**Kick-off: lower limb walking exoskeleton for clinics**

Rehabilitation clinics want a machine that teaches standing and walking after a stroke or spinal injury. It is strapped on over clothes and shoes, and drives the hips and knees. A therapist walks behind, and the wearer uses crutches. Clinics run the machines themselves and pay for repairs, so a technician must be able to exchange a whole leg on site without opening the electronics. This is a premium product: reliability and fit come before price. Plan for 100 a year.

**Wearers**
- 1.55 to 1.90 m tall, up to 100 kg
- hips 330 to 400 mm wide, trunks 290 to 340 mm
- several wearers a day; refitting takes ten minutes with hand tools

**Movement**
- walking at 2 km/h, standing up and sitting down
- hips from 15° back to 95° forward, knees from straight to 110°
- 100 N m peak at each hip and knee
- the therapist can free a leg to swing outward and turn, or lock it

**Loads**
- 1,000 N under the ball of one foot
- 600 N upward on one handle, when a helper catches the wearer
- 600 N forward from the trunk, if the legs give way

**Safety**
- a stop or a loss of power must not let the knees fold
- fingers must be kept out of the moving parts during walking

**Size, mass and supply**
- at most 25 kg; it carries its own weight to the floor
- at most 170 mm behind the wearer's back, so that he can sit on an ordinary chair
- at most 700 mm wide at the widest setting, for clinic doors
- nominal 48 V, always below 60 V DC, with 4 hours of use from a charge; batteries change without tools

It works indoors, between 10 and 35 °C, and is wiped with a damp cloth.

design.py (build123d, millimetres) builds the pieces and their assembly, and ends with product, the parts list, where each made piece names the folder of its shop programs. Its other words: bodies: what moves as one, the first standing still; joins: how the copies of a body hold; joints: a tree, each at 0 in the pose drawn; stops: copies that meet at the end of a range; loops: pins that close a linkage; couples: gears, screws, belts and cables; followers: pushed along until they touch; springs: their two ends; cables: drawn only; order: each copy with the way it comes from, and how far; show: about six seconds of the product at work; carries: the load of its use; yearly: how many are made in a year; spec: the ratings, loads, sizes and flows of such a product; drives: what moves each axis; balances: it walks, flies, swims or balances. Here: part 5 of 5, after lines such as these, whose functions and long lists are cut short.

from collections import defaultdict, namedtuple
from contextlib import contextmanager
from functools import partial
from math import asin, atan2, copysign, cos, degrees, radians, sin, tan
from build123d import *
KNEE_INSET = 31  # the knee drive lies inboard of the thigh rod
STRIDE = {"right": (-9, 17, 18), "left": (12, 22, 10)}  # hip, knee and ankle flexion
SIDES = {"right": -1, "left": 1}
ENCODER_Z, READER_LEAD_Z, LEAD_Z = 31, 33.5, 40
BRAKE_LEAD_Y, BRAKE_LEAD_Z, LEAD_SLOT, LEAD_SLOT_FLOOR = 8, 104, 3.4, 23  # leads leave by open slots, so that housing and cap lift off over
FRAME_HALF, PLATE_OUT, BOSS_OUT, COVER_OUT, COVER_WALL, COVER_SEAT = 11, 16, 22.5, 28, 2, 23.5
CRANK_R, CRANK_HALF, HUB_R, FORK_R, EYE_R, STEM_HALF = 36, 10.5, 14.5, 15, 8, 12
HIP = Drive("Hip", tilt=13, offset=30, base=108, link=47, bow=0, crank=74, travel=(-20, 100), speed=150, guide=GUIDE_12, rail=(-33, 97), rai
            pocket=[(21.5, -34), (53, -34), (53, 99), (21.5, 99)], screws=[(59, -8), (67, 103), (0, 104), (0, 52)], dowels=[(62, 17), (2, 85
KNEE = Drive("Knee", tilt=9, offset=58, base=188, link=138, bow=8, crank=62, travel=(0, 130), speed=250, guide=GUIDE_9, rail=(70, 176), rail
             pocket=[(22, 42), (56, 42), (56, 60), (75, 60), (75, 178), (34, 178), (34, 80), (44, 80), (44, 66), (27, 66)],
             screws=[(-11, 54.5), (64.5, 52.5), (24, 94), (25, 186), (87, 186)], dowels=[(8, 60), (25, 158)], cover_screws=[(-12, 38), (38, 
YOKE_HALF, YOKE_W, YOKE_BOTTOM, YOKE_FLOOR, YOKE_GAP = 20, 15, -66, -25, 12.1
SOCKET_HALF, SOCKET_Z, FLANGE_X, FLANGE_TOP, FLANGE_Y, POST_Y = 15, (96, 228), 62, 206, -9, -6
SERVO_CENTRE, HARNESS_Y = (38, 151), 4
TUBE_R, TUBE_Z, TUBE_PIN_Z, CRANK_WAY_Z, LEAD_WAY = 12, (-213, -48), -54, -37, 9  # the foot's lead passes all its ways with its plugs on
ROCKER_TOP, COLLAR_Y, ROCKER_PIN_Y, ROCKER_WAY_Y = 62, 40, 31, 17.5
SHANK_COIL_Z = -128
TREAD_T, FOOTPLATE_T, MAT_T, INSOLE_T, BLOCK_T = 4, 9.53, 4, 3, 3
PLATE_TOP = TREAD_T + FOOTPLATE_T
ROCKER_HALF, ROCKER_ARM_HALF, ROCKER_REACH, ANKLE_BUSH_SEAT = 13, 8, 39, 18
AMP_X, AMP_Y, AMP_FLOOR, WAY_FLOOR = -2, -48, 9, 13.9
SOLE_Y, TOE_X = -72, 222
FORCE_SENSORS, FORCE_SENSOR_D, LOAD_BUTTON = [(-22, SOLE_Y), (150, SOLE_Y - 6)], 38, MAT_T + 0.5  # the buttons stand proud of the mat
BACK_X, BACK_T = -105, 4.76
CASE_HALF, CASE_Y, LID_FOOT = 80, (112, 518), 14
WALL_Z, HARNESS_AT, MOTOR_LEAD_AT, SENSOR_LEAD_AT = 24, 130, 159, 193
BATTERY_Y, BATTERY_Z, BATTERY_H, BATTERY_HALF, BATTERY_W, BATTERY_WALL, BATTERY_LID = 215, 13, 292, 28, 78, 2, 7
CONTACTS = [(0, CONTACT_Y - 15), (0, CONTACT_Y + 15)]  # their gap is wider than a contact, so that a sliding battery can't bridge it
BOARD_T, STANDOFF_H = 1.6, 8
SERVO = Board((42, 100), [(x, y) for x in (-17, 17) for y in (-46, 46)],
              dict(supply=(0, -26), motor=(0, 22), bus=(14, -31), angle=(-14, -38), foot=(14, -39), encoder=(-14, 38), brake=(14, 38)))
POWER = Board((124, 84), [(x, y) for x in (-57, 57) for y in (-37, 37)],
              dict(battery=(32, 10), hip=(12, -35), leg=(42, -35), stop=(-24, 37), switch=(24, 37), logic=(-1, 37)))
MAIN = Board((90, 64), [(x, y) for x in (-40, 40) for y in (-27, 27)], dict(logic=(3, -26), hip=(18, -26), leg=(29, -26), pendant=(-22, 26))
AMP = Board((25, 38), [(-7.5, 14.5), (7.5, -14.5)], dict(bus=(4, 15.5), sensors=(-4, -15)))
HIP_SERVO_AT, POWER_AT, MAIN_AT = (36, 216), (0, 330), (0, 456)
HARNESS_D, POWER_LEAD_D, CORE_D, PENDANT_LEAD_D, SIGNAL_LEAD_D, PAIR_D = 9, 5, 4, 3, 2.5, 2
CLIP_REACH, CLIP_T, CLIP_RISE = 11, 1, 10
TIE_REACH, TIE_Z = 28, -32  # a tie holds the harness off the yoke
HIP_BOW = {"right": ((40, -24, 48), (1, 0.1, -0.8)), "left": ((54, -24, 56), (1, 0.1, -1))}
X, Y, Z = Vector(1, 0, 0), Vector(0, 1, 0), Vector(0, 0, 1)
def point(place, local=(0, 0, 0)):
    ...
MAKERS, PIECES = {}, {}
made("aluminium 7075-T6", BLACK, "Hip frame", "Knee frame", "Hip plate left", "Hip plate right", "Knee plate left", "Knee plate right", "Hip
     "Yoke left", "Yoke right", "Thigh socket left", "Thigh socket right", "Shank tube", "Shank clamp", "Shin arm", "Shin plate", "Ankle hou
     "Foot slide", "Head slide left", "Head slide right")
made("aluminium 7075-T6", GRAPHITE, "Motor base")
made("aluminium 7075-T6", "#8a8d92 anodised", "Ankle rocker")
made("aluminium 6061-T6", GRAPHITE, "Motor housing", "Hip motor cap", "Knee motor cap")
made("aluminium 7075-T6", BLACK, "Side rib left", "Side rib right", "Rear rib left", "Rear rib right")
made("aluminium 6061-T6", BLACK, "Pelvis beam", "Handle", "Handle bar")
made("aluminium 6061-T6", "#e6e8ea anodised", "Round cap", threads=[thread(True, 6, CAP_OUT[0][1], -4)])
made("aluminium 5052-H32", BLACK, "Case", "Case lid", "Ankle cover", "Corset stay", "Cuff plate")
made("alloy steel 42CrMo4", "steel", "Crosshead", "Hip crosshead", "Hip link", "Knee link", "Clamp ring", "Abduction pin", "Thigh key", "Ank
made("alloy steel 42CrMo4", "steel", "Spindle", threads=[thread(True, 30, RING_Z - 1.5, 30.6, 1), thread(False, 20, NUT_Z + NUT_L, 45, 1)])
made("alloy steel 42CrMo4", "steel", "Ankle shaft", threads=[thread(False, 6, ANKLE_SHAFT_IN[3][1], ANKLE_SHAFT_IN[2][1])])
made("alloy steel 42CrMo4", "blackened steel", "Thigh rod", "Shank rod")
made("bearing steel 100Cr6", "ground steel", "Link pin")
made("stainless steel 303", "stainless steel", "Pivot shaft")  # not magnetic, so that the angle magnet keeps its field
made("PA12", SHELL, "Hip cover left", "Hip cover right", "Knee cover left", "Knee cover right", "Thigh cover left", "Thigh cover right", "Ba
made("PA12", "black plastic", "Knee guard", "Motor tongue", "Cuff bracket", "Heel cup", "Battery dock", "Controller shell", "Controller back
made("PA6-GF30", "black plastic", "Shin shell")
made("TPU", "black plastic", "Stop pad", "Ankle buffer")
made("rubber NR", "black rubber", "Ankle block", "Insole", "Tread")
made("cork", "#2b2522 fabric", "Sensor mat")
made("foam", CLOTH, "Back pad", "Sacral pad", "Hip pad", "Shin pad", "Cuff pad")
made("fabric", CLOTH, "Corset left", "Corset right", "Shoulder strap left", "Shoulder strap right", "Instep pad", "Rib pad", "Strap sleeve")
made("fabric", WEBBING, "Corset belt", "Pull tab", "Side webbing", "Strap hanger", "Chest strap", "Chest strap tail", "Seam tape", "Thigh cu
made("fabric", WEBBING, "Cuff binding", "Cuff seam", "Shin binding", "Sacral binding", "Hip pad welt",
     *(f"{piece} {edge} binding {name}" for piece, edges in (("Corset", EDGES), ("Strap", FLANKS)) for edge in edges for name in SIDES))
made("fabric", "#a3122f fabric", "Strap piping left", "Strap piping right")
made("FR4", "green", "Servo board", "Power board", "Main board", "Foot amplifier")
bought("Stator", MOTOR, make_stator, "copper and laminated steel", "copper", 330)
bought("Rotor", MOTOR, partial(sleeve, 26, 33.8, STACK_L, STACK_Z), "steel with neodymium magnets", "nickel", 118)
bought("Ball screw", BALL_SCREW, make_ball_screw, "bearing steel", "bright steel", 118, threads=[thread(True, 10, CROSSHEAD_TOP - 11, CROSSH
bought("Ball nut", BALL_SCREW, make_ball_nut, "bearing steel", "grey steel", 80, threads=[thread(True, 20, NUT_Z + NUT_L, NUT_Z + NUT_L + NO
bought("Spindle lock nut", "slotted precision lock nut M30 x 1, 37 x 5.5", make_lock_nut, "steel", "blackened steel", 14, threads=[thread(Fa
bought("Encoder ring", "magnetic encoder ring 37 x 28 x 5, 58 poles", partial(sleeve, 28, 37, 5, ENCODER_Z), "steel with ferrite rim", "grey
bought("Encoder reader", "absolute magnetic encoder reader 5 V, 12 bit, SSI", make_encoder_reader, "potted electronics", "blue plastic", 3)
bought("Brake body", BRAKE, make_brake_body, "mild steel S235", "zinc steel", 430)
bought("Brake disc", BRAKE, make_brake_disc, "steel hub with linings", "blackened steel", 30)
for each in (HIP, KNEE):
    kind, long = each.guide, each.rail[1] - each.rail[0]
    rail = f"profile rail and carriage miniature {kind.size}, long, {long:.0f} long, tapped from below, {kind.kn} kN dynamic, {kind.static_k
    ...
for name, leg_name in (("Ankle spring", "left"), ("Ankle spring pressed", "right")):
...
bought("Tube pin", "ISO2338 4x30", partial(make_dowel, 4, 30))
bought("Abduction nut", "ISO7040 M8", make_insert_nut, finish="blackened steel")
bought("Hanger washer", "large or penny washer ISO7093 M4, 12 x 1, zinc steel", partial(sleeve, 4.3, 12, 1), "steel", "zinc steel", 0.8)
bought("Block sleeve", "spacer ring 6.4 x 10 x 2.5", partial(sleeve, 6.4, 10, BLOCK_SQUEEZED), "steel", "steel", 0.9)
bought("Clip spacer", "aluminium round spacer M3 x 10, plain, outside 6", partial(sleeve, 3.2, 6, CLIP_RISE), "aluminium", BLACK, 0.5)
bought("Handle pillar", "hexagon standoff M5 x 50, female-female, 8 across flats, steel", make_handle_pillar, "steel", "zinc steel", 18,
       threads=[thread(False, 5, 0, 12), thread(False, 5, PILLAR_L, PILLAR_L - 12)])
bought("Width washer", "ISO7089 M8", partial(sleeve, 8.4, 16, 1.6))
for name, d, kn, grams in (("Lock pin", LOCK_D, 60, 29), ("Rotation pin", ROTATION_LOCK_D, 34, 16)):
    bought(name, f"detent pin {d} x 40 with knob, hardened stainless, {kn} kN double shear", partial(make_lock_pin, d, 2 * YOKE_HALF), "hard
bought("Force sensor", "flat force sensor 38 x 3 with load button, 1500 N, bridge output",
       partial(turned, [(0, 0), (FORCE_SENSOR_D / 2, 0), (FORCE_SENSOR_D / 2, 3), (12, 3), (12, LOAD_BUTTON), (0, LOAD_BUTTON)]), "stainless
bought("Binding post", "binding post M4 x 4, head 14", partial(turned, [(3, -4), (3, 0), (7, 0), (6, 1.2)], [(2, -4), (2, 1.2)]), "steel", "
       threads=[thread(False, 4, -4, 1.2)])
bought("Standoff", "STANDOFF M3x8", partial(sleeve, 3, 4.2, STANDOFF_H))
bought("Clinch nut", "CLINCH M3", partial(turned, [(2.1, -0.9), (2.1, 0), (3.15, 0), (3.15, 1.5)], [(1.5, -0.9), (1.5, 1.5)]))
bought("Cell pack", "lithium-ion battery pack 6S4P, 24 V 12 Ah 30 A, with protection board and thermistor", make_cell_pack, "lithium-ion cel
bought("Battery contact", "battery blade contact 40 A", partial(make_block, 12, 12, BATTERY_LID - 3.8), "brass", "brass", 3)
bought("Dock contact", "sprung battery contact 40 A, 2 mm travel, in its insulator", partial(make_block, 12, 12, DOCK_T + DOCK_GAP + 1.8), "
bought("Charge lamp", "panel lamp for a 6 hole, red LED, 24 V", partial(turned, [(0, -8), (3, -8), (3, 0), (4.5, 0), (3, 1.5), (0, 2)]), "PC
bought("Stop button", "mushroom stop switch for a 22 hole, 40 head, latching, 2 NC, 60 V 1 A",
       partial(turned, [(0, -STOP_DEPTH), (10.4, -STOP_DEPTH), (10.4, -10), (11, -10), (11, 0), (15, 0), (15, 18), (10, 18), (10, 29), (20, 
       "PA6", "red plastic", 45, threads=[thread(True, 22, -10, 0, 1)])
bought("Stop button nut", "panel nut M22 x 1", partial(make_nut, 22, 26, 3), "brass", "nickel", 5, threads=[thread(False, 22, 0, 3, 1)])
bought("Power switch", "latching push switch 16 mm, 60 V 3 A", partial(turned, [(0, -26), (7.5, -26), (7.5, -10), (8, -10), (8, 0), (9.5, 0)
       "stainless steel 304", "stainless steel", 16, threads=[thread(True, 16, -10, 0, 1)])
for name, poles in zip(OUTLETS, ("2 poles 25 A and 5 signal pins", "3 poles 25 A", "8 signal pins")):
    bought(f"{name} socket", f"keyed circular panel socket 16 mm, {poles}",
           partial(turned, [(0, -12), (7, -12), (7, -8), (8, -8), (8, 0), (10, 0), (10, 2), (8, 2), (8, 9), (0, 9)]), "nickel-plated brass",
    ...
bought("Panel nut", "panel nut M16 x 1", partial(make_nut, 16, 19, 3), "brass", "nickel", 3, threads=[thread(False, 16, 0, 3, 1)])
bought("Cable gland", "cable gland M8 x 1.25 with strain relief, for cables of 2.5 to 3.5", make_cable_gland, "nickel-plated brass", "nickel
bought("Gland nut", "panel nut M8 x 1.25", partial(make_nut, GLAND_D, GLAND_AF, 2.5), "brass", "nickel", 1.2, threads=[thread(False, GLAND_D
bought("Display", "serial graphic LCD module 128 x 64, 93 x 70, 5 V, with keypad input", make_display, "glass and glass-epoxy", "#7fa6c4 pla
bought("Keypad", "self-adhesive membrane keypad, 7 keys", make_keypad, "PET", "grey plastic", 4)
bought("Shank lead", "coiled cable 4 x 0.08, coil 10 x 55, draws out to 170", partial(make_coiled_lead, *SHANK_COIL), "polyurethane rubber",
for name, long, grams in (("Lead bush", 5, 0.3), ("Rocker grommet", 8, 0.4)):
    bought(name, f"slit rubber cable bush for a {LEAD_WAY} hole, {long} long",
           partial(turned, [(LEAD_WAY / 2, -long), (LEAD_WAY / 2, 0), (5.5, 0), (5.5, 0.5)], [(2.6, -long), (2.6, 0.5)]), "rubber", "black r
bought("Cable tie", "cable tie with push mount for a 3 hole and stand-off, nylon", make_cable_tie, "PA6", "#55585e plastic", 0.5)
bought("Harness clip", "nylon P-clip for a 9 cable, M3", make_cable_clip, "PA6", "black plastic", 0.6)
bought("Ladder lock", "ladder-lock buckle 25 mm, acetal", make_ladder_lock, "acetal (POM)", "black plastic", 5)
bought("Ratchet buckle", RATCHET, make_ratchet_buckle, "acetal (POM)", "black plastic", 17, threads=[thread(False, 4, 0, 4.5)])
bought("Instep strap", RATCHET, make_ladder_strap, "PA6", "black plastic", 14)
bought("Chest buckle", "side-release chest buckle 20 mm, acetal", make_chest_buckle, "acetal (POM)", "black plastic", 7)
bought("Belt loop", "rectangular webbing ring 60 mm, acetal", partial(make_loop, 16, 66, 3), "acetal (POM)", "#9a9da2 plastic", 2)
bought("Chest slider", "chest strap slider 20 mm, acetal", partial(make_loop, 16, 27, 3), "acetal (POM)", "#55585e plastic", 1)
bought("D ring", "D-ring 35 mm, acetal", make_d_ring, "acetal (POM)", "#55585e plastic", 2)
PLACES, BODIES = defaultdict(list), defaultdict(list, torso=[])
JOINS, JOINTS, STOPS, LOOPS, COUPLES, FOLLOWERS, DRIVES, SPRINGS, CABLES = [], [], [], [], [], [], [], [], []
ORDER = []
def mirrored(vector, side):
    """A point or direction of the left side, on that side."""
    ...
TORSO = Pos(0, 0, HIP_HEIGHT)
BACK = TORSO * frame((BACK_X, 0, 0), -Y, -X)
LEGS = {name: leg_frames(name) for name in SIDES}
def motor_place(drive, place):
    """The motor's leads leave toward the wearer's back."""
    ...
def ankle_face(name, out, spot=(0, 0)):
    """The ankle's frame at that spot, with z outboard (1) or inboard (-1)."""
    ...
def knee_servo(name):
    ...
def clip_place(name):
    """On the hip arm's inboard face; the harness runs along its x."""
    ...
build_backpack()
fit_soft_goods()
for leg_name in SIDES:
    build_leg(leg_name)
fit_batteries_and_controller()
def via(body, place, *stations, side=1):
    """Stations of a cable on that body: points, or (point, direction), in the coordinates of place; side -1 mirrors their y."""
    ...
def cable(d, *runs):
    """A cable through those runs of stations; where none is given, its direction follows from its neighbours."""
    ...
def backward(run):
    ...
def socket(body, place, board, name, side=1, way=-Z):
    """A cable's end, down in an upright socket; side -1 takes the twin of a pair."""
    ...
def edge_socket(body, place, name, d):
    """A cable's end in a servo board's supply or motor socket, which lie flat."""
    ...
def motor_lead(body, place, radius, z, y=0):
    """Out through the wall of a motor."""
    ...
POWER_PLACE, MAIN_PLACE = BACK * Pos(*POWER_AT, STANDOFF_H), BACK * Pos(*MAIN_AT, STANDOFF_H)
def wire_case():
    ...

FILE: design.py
def wire_hip(name):
    """From battery and boards to the hip drive, and to the socket of the leg's harness."""
    side, leg, case = SIDES[name], LEGS[name], f"{name} hip case"
    servo, motor = BACK * Pos(-side * HIP_SERVO_AT[0], HIP_SERVO_AT[1], STANDOFF_H) * Rot(0, 0, 180), motor_place(HIP, leg.hip_drive)

    def torso(*stations):
        return via("torso", TORSO, *stations, side=side)

    def plug(z):
        return torso(((BACK_X - WALL_Z, CASE_HALF + 34, z), -Y))

    def wall(z):
        return torso(((BACK_X - WALL_Z, CASE_HALF - 12, z), -Y))

    def from_board(place, board, outlet):
        return backward(socket("torso", place, board, outlet, -side))

    for (_, y), pole in zip(CONTACTS, (-3.6, 3.6)):
        cable(CORE_D, torso(((BACK_X - BATTERY_Z, CASE_HALF + 2, BATTERY_Y + y), (-0.2, -1, 0)), (-134, 52, POWER_AT[1] + 5 + 2.5 * pole)),
              socket("torso", POWER_PLACE * Pos(side * pole, 0), POWER, "battery", -side))
    cable(POWER_LEAD_D, from_board(POWER_PLACE, POWER, "hip"), torso(((-140, 22, 280), (0, 0.7, -1))), edge_socket("torso", servo, "supply", POWER_LEAD_D)[1:])
    cable(POWER_LEAD_D, from_board(POWER_PLACE, POWER, "leg"), torso(((-152, 43, 262), -Z), ((-150, 38, 170), -Z), ((BACK_X - WALL_Z, CASE_HALF - 12, HARNESS_AT + 2), Y)))
    cable(SIGNAL_LEAD_D, from_board(MAIN_PLACE, MAIN, "leg"), torso((-146, 23, 400), ((-152, 28, 350), -Z), ((-150, 30, 166), -Z), ((BACK_X - WALL_Z, CASE_HALF - 12, HARNESS_AT - 3), Y)))
    cable(SIGNAL_LEAD_D, from_board(MAIN_PLACE, MAIN, "hip"), torso((-140, 17, 396), ((-153, 8, 330), -Z)), via("torso", servo, (16, -58, 38)), socket("torso", servo, SERVO, "bus"))
    # The bows behind the hip leave room to widen it.
    cable(POWER_LEAD_D, motor_lead(case, motor, 23, LEAD_Z), via(case, TORSO, ((-130, 203, 128), (-1, -0.2, 0.1)), side=side), torso((-152, 162, 150)), plug(MOTOR_LEAD_AT))
    cable(POWER_LEAD_D, wall(MOTOR_LEAD_AT), edge_socket("torso", servo, "motor", POWER_LEAD_D))
    cable(SIGNAL_LEAD_D, motor_lead(case, motor, 24, READER_LEAD_Z), via(case, TORSO, ((-130, 203, 122), (-1, -0.2, 0.1)), side=side), torso((-163, 160, 166)), plug(SENSOR_LEAD_AT - 1.5))
    cable(SIGNAL_LEAD_D, wall(SENSOR_LEAD_AT - 1.5), socket("torso", servo, SERVO, "encoder"))
    under_cover = [((7, 8, 24), (0.6, 0.8, 0)), ((19, 24, 24), (0.5, 0.9, 0)), ((27, 48, 18.5), Y), ((28, 73, 18.5), Y), ((48, 90, 18), X), ((78, 94, 18), (1, 0.3, 0))]
    cable(SIGNAL_LEAD_D, via(case, leg.hip_drive, *(((x, y, side * z), way) for (x, y, z), way in under_cover)), torso((-160, 166, 168)), plug(SENSOR_LEAD_AT + 1.5))
    cable(SIGNAL_LEAD_D, wall(SENSOR_LEAD_AT + 1.5), via("torso", servo, ((-14, -16, 20), -Y)), socket("torso", servo, SERVO, "angle"))


def wire_thigh(name):
    """The harness down to the knee's servo board, and that board's leads to its drive."""
    side, leg, thigh = SIDES[name], LEGS[name], f"{name} thigh"
    servo, motor = knee_servo(name), motor_place(KNEE, leg.knee_drive)

    def on_thigh(*stations):
        return via(thigh, leg.thigh, *stations, side=side)

    cable(HARNESS_D, via("torso", TORSO, ((BACK_X - WALL_Z, CASE_HALF + 34, HARNESS_AT), Y), ((-151, 159, 123), (-0.3, 0.6, -0.5)), side=side),
          via(f"{name} hip case", TORSO, ((-143, 179, 83), (0.7, 0, -0.8)), side=side),
          via(f"{name} hip case", clip_place(name), *(((side * x, CLIP_REACH, HARNESS_D / 2 + CLIP_T), X * side) for x in (-5, 5))),
          via(f"{name} hip case", leg.hip, HIP_BOW[name], side=side),
          via(f"{name} yoke", leg.yoke, (54, -8, 20), ((YOKE_HALF + TIE_REACH, 0, TIE_Z), -Z), side=side),
          on_thigh((48, 16, 270), (62, 30, 165), ((94, 48, 56), -Z), ((66, 24, 20), (-1, -0.85, 0)),
                   ((SERVO_CENTRE[0], PLATE_OUT - KNEE_INSET + CLIP_RISE + CLIP_T + HARNESS_D / 2, 56), Z)), edge_socket(thigh, servo, "supply", HARNESS_D)[1:])
    cable(1.5, backward(socket(thigh, servo, SERVO, "supply")), socket(thigh, servo, SERVO, "bus"))
    cable(POWER_LEAD_D, motor_lead(thigh, motor, 23, LEAD_Z), on_thigh(((42, -31, 241), Z), ((40, -13.5, 258.5), (-0.1, 1, 0)), ((SERVO_CENTRE[0], HARNESS_Y, 241), -Z),
                                                                       ((SERVO_CENTRE[0], HARNESS_Y, FLANGE_TOP), -Z)), edge_socket(thigh, servo, "motor", POWER_LEAD_D))
    cable(SIGNAL_LEAD_D, motor_lead(thigh, motor, 24, READER_LEAD_Z), on_thigh(((50, -24, 218), (-0.4, 0.8, 0.8))), through_cover(name, "encoder"))
    cable(PAIR_D, motor_lead(thigh, motor, 23.5, BRAKE_LEAD_Z, BRAKE_LEAD_Y), on_thigh(((59, -23, 268), (-0.2, 0.6, -1)), (55, -6, 238)), through_cover(name, "brake"))
    cable(SIGNAL_LEAD_D, under_knee_cover(name, (7, 8, 24), (14, 24, 24), (13.6, 40, 18.6), (13.6, 50, 18.3)), through_cover(name, "angle"))


def through_cover(name, inlet):
    """In through the thigh cover's top or bottom, to a socket of the knee's servo board."""
    (x, y), body, servo = SERVO.sockets[inlet], f"{name} thigh", knee_servo(name)
    under_harness = [(0.1 * x, -72, -4.5)] if y < 0 and x * SIDES[name] < 0 else []
    return via(body, servo, *under_harness, *(((x, copysign(reach, y), HARNESS_Y - POST_Y), Y * copysign(1, -y)) for reach in (57, 47))) + socket(body, servo, SERVO, inlet)


def under_knee_cover(name, *points):
    return via(f"{name} thigh", LEGS[name].knee_drive, *((x, y, -SIDES[name] * z) for x, y, z in points))


def wire_foot(name):
    """Under the knee's cover, down the hollow shank and through the ankle to the force sensors."""
    side, leg, shank, rod, foot = SIDES[name], LEGS[name], f"{name} shank", f"{name} shank rod", f"{name} foot"
    amplifier = ankle_face(name, -1, (AMP_X, AMP_Y)) * Pos(0, 0, AMP_FLOOR + 3)

    def in_ankle(*points):
        return via(foot, leg.ankle, *((x, y, side * z) for x, y, z in points))

    cable(SIGNAL_LEAD_D, backward(through_cover(name, "foot")),
          under_knee_cover(name, (10.4, 50, 18.3), (10.2, 42, 18.3), (-1, 30, 20.5), (-11, 22, 24), (-15, 2, 24), (-20, -12, 24), (-24, -20, 24)),
          via(shank, leg.shank, (-14, 23, -36), ((0, CRANK_HALF, CRANK_WAY_Z + 1), -Y), ((0, 0, TUBE_PIN_Z + 2 + SIGNAL_LEAD_D), -Z), side=side))
    cable(SIGNAL_LEAD_D, via(shank, leg.shank, ((0, 0, SHANK_COIL_Z), -Z)),
          via(rod, leg.rocker, ((1, 26, 0), -Y), *(((x, ROCKER_WAY_Y, 0), -X) for x in (-7.5, -ROCKER_HALF)), (-19, 17, side * 6), (-20, 10, side * 11.3)),
          in_ankle((-19, -1, 12.4), (-18.4, -8, 14.6), (-16.5, -15, 16.5), (-14, -25, 17), (-10, -30.5, 17)),
          socket(foot, amplifier, AMP, "bus", way=Y - Z))
    level = PLATE_TOP + MAT_T / 2
    (heel_x, _), (toe_x, _) = FORCE_SENSORS
    for x, end in ((-7, [((heel_x + 14, SOLE_Y + 13, level), -Y)]), (-4, [((-4, SOLE_Y + 20, level), -Y), ((20, SOLE_Y, level), X), ((toe_x - 18, SOLE_Y, level), X)])):
        cable(1.5, backward(socket(foot, amplifier, AMP, "sensors", way=Y - Z)), in_ankle((x, -69, 16.8), (x, -76, 19), (x, -78.3, 22)), via(foot, leg.sole, ((x, -26, level), -Y), *end, side=side))


wire_case()
for leg_name in SIDES:
    wire_hip(leg_name)
    wire_thigh(leg_name)
    wire_foot(leg_name)


def copies(piece):
    shape = MAKERS[piece]()
    return [place * shape for place in PLACES[piece]]


if __name__ == "__main__":
    assembly = Compound(children=[
        *copies("Hip frame"),  # Hip frame
        *copies("Knee frame"),  # Knee frame
        *copies("Hip plate left"),  # Hip plate left
        *copies("Hip plate right"),  # Hip plate right
        *copies("Knee plate left"),  # Knee plate left
        *copies("Knee plate right"),  # Knee plate right
        *copies("Hip crank"),  # Hip crank
        *copies("Knee crank"),  # Knee crank
        *copies("Yoke left"),  # Yoke left
        *copies("Yoke right"),  # Yoke right
        *copies("Thigh socket left"),  # Thigh socket left
        *copies("Thigh socket right"),  # Thigh socket right
        *copies("Shank tube"),  # Shank tube
        *copies("Shank clamp"),  # Shank clamp
        *copies("Shin arm"),  # Shin arm
        *copies("Shin plate"),  # Shin plate
        *copies("Ankle housing"),  # Ankle housing
        *copies("Hip arm"),  # Hip arm
        *copies("Footplate"),  # Footplate
        *copies("Back plate"),  # Back plate
        *copies("Foot slide"),  # Foot slide
        *copies("Head slide left"),  # Head slide left
        *copies("Head slide right"),  # Head slide right
        *copies("Motor base"),  # Motor base
        *copies("Ankle rocker"),  # Ankle rocker
        *copies("Motor housing"),  # Motor housing
        *copies("Hip motor cap"),  # Hip motor cap
        *copies("Knee motor cap"),  # Knee motor cap
        *copies("Pelvis beam"),  # Pelvis beam
        *copies("Side rib left"),  # Side rib left
        *copies("Side rib right"),  # Side rib right
        *copies("Rear rib left"),  # Rear rib left
        *copies("Rear rib right"),  # Rear rib right
        *copies("Handle"),  # Handle
        *copies("Handle bar"),  # Handle bar
        *copies("Round cap"),  # Round cap
        *copies("Case"),  # Case
        *copies("Case lid"),  # Case lid
        *copies("Ankle cover"),  # Ankle cover
        *copies("Corset stay"),  # Corset stay
        *copies("Cuff plate"),  # Cuff plate
        *copies("Crosshead"),  # Crosshead
        *copies("Hip crosshead"),  # Hip crosshead
        *copies("Hip link"),  # Hip link
        *copies("Knee link"),  # Knee link
        *copies("Clamp ring"),  # Clamp ring
        *copies("Abduction pin"),  # Abduction pin
        *copies("Thigh key"),  # Thigh key
        *copies("Ankle plunger"),  # Ankle plunger
        *copies("Front plunger"),  # Front plunger
        *copies("Spindle"),  # Spindle
        *copies("Ankle shaft"),  # Ankle shaft
        *copies("Thigh rod"),  # Thigh rod
        *copies("Shank rod"),  # Shank rod
        *copies("Link pin"),  # Link pin
        *copies("Pivot shaft"),  # Pivot shaft
        *copies("Hip cover left"),  # Hip cover left
        *copies("Hip cover right"),  # Hip cover right
        *copies("Knee cover left"),  # Knee cover left
        *copies("Knee cover right"),  # Knee cover right
        *copies("Thigh cover left"),  # Thigh cover left
        *copies("Thigh cover right"),  # Thigh cover right
        *copies("Battery shell"),  # Battery shell
        *copies("Battery lid"),  # Battery lid
        *copies("Knee guard"),  # Knee guard
        *copies("Motor tongue"),  # Motor tongue
        *copies("Cuff bracket"),  # Cuff bracket
        *copies("Heel cup"),  # Heel cup
        *copies("Battery dock"),  # Battery dock
        *copies("Controller shell"),  # Controller shell
        *copies("Controller back"),  # Controller back
        *copies("Controller cradle"),  # Controller cradle
        *copies("Shin shell"),  # Shin shell
        *copies("Stop pad"),  # Stop pad
        *copies("Ankle buffer"),  # Ankle buffer
        *copies("Ankle block"),  # Ankle block
        *copies("Insole"),  # Insole
        *copies("Tread"),  # Tread
        *copies("Sensor mat"),  # Sensor mat
        *copies("Back pad"),  # Back pad

        *copies("Sacral pad"),  # Sacral pad
        *copies("Hip pad"),  # Hip pad
        *copies("Shin pad"),  # Shin pad
        *copies("Cuff pad"),  # Cuff pad
        *copies("Corset left"),  # Corset left
        *copies("Corset right"),  # Corset right
        *copies("Shoulder strap left"),  # Shoulder strap left
        *copies("Shoulder strap right"),  # Shoulder strap right
        *copies("Instep pad"),  # Instep pad
        *copies("Rib pad"),  # Rib pad
        *copies("Strap sleeve"),  # Strap sleeve
        *copies("Corset belt"),  # Corset belt
        *copies("Pull tab"),  # Pull tab
        *copies("Side webbing"),  # Side webbing
        *copies("Strap hanger"),  # Strap hanger
        *copies("Chest strap"),  # Chest strap
        *copies("Chest strap tail"),  # Chest strap tail
        *copies("Seam tape"),  # Seam tape
        *copies("Thigh cuff"),  # Thigh cuff
        *copies("Shin strap"),  # Shin strap
        *copies("Cuff binding"),  # Cuff binding
        *copies("Cuff seam"),  # Cuff seam
        *copies("Shin binding"),  # Shin binding
        *copies("Sacral binding"),  # Sacral binding
        *copies("Hip pad welt"),  # Hip pad welt
        *copies("Corset top binding right"),  # Corset top binding right
        *copies("Corset top binding left"),  # Corset top binding left
        *copies("Corset bottom binding right"),  # Corset bottom binding right
        *copies("Corset bottom binding left"),  # Corset bottom binding left
        *copies("Strap outer binding right"),  # Strap outer binding right
        *copies("Strap outer binding left"),  # Strap outer binding left
        *copies("Strap inner binding right"),  # Strap inner binding right
        *copies("Strap inner binding left"),  # Strap inner binding left
        *copies("Strap piping left"),  # Strap piping left
        *copies("Strap piping right"),  # Strap piping right
        *copies("Servo board"),  # Servo board
        *copies("Power board"),  # Power board
        *copies("Main board"),  # Main board
        *copies("Foot amplifier"),  # Foot amplifier
        *copies("Stator"),  # Stator
        *copies("Rotor"),  # Rotor
        *copies("Ball screw"),  # Ball screw
        *copies("Ball nut"),  # Ball nut
        *copies("Spindle lock nut"),  # Spindle lock nut
        *copies("Encoder ring"),  # Encoder ring
        *copies("Encoder reader"),  # Encoder reader
        *copies("Brake body"),  # Brake body
        *copies("Brake disc"),  # Brake disc
        *copies("Hip rail"),  # Hip rail
        *copies("Hip carriage"),  # Hip carriage
        *copies("Knee rail"),  # Knee rail
        *copies("Knee carriage"),  # Knee carriage
        *copies("Ankle spring"),  # Ankle spring
        *copies("Ankle spring pressed"),  # Ankle spring pressed
        *copies("Ankle spring eased"),  # Ankle spring eased
        *copies("Ankle adjuster"),  # Ankle adjuster
        *copies("Plunger keeper"),  # Plunger keeper
        *copies("Thrust bearing inner ring"),  # Thrust bearing inner ring
        *copies("Thrust bearing outer ring"),  # Thrust bearing outer ring
        *copies("Tail bearing inner ring"),  # Tail bearing inner ring
        *copies("Tail bearing outer ring"),  # Tail bearing outer ring
        *copies("Pivot bearing inner ring"),  # Pivot bearing inner ring
        *copies("Pivot bearing outer ring"),  # Pivot bearing outer ring
        *copies("Pivot washer"),  # Pivot washer
        *copies("Link bush"),  # Link bush
        *copies("Abduction bush"),  # Abduction bush
        *copies("Rotation bush"),  # Rotation bush
        *copies("Thrust washer"),  # Thrust washer
        *copies("Ankle bush"),  # Ankle bush
        *copies("Board spacer"),  # Board spacer
        *copies("Angle magnet"),  # Angle magnet
        *copies("Angle sensor"),  # Angle sensor
        *copies("Sensor plug"),  # Sensor plug
        *copies("Shin dowel"),  # Shin dowel
        *copies("Case dowel"),  # Case dowel
        *copies("Stop pin"),  # Stop pin
        *copies("Shank key"),  # Shank key
        *copies("Tube pin"),  # Tube pin
        *copies("Abduction nut"),  # Abduction nut
        *copies("Hanger washer"),  # Hanger washer
        *copies("Block sleeve"),  # Block sleeve
        *copies("Clip spacer"),  # Clip spacer
        *copies("Handle pillar"),  # Handle pillar
        *copies("Width washer"),  # Width washer
        *copies("Lock pin"),  # Lock pin
        *copies("Rotation pin"),  # Rotation pin
        *copies("Force sensor"),  # Force sensor
        *copies("Binding post"),  # Binding post
        *copies("Standoff"),  # Standoff
        *copies("Clinch nut"),  # Clinch nut
        *copies("Cell pack"),  # Cell pack
        *copies("Battery contact"),  # Battery contact
        *copies("Dock contact"),  # Dock contact
        *copies("Charge lamp"),  # Charge lamp
        *copies("Stop button"),  # Stop button
        *copies("Stop button nut"),  # Stop button nut
        *copies("Power switch"),  # Power switch
        *copies("Harness socket"),  # Harness socket
        *copies("Harness plug"),  # Harness plug
        *copies("Hip motor socket"),  # Hip motor socket
        *copies("Hip motor plug"),  # Hip motor plug
        *copies("Hip sensor socket"),  # Hip sensor socket
        *copies("Hip sensor plug"),  # Hip sensor plug
        *copies("Panel nut"),  # Panel nut
        *copies("Cable gland"),  # Cable gland
        *copies("Gland nut"),  # Gland nut
        *copies("Display"),  # Display
        *copies("Keypad"),  # Keypad
        *copies("Shank lead"),  # Shank lead
        *copies("Lead bush"),  # Lead bush
        *copies("Rocker grommet"),  # Rocker grommet
        *copies("Cable tie"),  # Cable tie
        *copies("Harness clip"),  # Harness clip
        *copies("Ladder lock"),  # Ladder lock
        *copies("Ratchet buckle"),  # Ratchet buckle
        *copies("Instep strap"),  # Instep strap
        *copies("Chest buckle"),  # Chest buckle
        *copies("Belt loop"),  # Belt loop
        *copies("Chest slider"),  # Chest slider
        *copies("D ring"),  # D ring
        *copies("Countersunk screw M5x14"),  # Countersunk screw M5x14
        *copies("Countersunk screw M4x12"),  # Countersunk screw M4x12
        *copies("Button screw M4x10"),  # Button screw M4x10
        *copies("Button screw M4x6"),  # Button screw M4x6
        *copies("Button screw M3x6"),  # Button screw M3x6
        *copies("Button screw M5x16"),  # Button screw M5x16
        *copies("Button screw M3x8"),  # Button screw M3x8
        *copies("Button screw M4x16"),  # Button screw M4x16
        *copies("Button screw M4x8"),  # Button screw M4x8
        *copies("Set screw M3x4"),  # Set screw M3x4
        *copies("Cap screw M2.5x8"),  # Cap screw M2.5x8
        *copies("Cap screw M2x5"),  # Cap screw M2x5
        *copies("Countersunk screw M3x8"),  # Countersunk screw M3x8
        *copies("Button screw M4x14"),  # Button screw M4x14
        *copies("Cap screw M3x16"),  # Cap screw M3x16
        *copies("Cap screw M4x10"),  # Cap screw M4x10
        *copies("Set screw M4x5"),  # Set screw M4x5
        *copies("Button screw M2.5x6"),  # Button screw M2.5x6
        *copies("Button screw M3x12"),  # Button screw M3x12
        *copies("Cap screw M8x35"),  # Cap screw M8x35
        *copies("Cap screw M3x50"),  # Cap screw M3x50
        *copies("Cap screw M3x20"),  # Cap screw M3x20
        *copies("Cap screw M3x10"),  # Cap screw M3x10
        *copies("Cap screw M6x30"),  # Cap screw M6x30
        *copies("Countersunk screw M6x25"),  # Countersunk screw M6x25
        *copies("Button screw M3x16"),  # Button screw M3x16
        *copies("Cap screw M5x30"),  # Cap screw M5x30
        *copies("Button screw M5x20"),  # Button screw M5x20
        *copies("Set screw M4x6"),  # Set screw M4x6
        *copies("Button screw M3x10"),  # Button screw M3x10
        *copies("Tapping screw 2.9x19"),  # Tapping screw 2.9x19
        *copies("Button screw M6x20"),  # Button screw M6x20
        *copies("Cap screw M5x16"),  # Cap screw M5x16
        *copies("Cap screw M4x12"),  # Cap screw M4x12
        *copies("Tapping screw 3.5x13"),  # Tapping screw 3.5x13
        *copies("Cap screw M8x25"),  # Cap screw M8x25
        *copies("Tapping screw 2.9x9.5"),  # Tapping screw 2.9x9.5
    ])

# One stride as hip, knee and ankle flexion: foot flat, mid-stance, toe-off, lift, swing and heel strike.
GAIT = [STRIDE["left"], (2, 22, 19), STRIDE["right"], (-6, 62, 18), (36, 82, 10), (26, 16, -4)]
GAIT_PHASE = {"left": 0, "right": 3}


def gait_pose(count):
    return {f"{name} {axis}": angle - drawn for name, phase in GAIT_PHASE.items()
            for axis, angle, drawn in zip(("hip", "knee", "ankle"), GAIT[(count + phase) % len(GAIT)], STRIDE[name])}


product = {
    "name": "Lower limb walking exoskeleton",
    "yearly": 100,
    "pieces": PIECES,
    "bodies": BODIES,
    "joins": JOINS,
    "joints": JOINTS,
    "stops": STOPS,
    "loops": LOOPS,
    "couples": COUPLES,
    "followers": FOLLOWERS,
    "drives": DRIVES,
    "springs": SPRINGS,
    # Rails
    #   48 V battery (36 to 50.4), 30 A: two 6S4P packs in series, each through its dock and two 4 mm2 leads, and a 30 A fuse on the power board.
    #     Neither can charge the other, both take the braking current, and a diode across each dock leaves an empty one dead.
    #     The main board reads the top and the middle of the stack: it warns when either pack is under 21 V, and starts no step under 19.5.
    #   48 V drives, 4 x 4 A (9 A peak): four soft-starting MOSFETs on the power board, each behind a 15 A fuse, held on through the stop button's first contact.
    #   12 V logic, 3 A: step-down converter on the power board, behind the power switch and a 2 A fuse. The main board passes it to each drive through a 0.5 A fuse.
    #     It runs on one pack, through the other's diode, so the controller can still close the brakes and sound the beeper.
    #   12 V gates and motor relays, 0.6 A: from the logic rail, through the stop button's second contact. Without it no bridge switches and no brake lifts.
    #     Both stop channels also need the main board's latch, which the watchdog, the stop button or a pulled lead clears.
    #     On a stop the brakes close first, in 30 ms; the gate drivers run on for 100 ms on their capacitors, and the 48 V switches open after 150.
    #   5 V, 0.12 A and from it 3.3 V: regulators on main and servo boards, for sensors, display and controller; the feet make 3.3 V from 12 V.
    # Loads and inputs
    #   Hip motors, 9 A (23 A peak): the two servo boards in the case, by 3 x 1.5 mm2 through the hip motor plugs.
    #   Knee motors, the same: the servo board on each thigh, fed by the leg harness (2 x 2.5 mm2, both 12 V rails and CAN).
    #   Motor relays, 0.1 A: one on each servo board, whose two break contacts short the motor's three leads when power is gone.
    #     Its coil hangs on the gate drivers' capacitors and lets go below the voltage at which they stop, so it can't short a live bridge.
    #   Knee brakes, 0.17 A: two low-side switches in series on that board, one worked by its processor and one by the gate rail, and a 35 V clamp across the coil.
    #   Four motor encoders and four joint angle sensors: the two SSI inputs of their servo board, by 4-core leads, at the hips through the hip sensor plugs.
    #   Heel and toe sensors: the foot amplifier, whose CAN lead runs up the hollow shank to the knee's servo board.
    #   Stop button and power switch: a 4-core and a 2-core lead to the power board. Display and keypad: the coiled lead, to a divider on the main board.
    "cables": CABLES,
    "order": ORDER,
    "balances": True,  # only with its wearer, who leans on crutches or a helper; unworn it sits on a chair or hangs on a hook
    # A wearer of 100 kg whose legs don't hold him: his knees press into the shin shells, his seat into the sacral pad and his trunk into the corset.
    "carries": [{"on": ["Insole-2"], "newtons": 1000}, {"on": ["Shin shell-1", "Shin shell-2"], "newtons": 150, "way": [1, 0, 0]},
                {"on": ["Pelvis beam-1"], "newtons": 750, "way": [-1, 0, 0]}, {"on": ["Corset stay-1", "Corset stay-2"], "newtons": 600, "way": [1, 0, 0]}],
    "show": [{"move": gait_pose(count), "seconds": 0.5, "steady": True} for count in range(1, 2 * len(GAIT) + 1)],
    "spec": {"grams": 25000, "volts": 48, "run_hours": 4, "loads": [
        {"on": "Footplate-1", "newtons": 1000, "way": [0, 0, 1], "at": point(LEGS["right"].sole, mirrored((*FORCE_SENSORS[1], TREAD_T), -1))},  # toe-off
        {"on": "Shin shell-2", "newtons": 990, "way": [1, 0, 0]},  # the knee's peak torque, on standing up
        {"on": "Handle-1", "newtons": 600, "way": [0, 0, 1]},  # the helper catches wearer and robot by the two handles
        *({"joint": drive["joint"], "newton_metres": drive["peak"]} for drive in DRIVES)]},
}
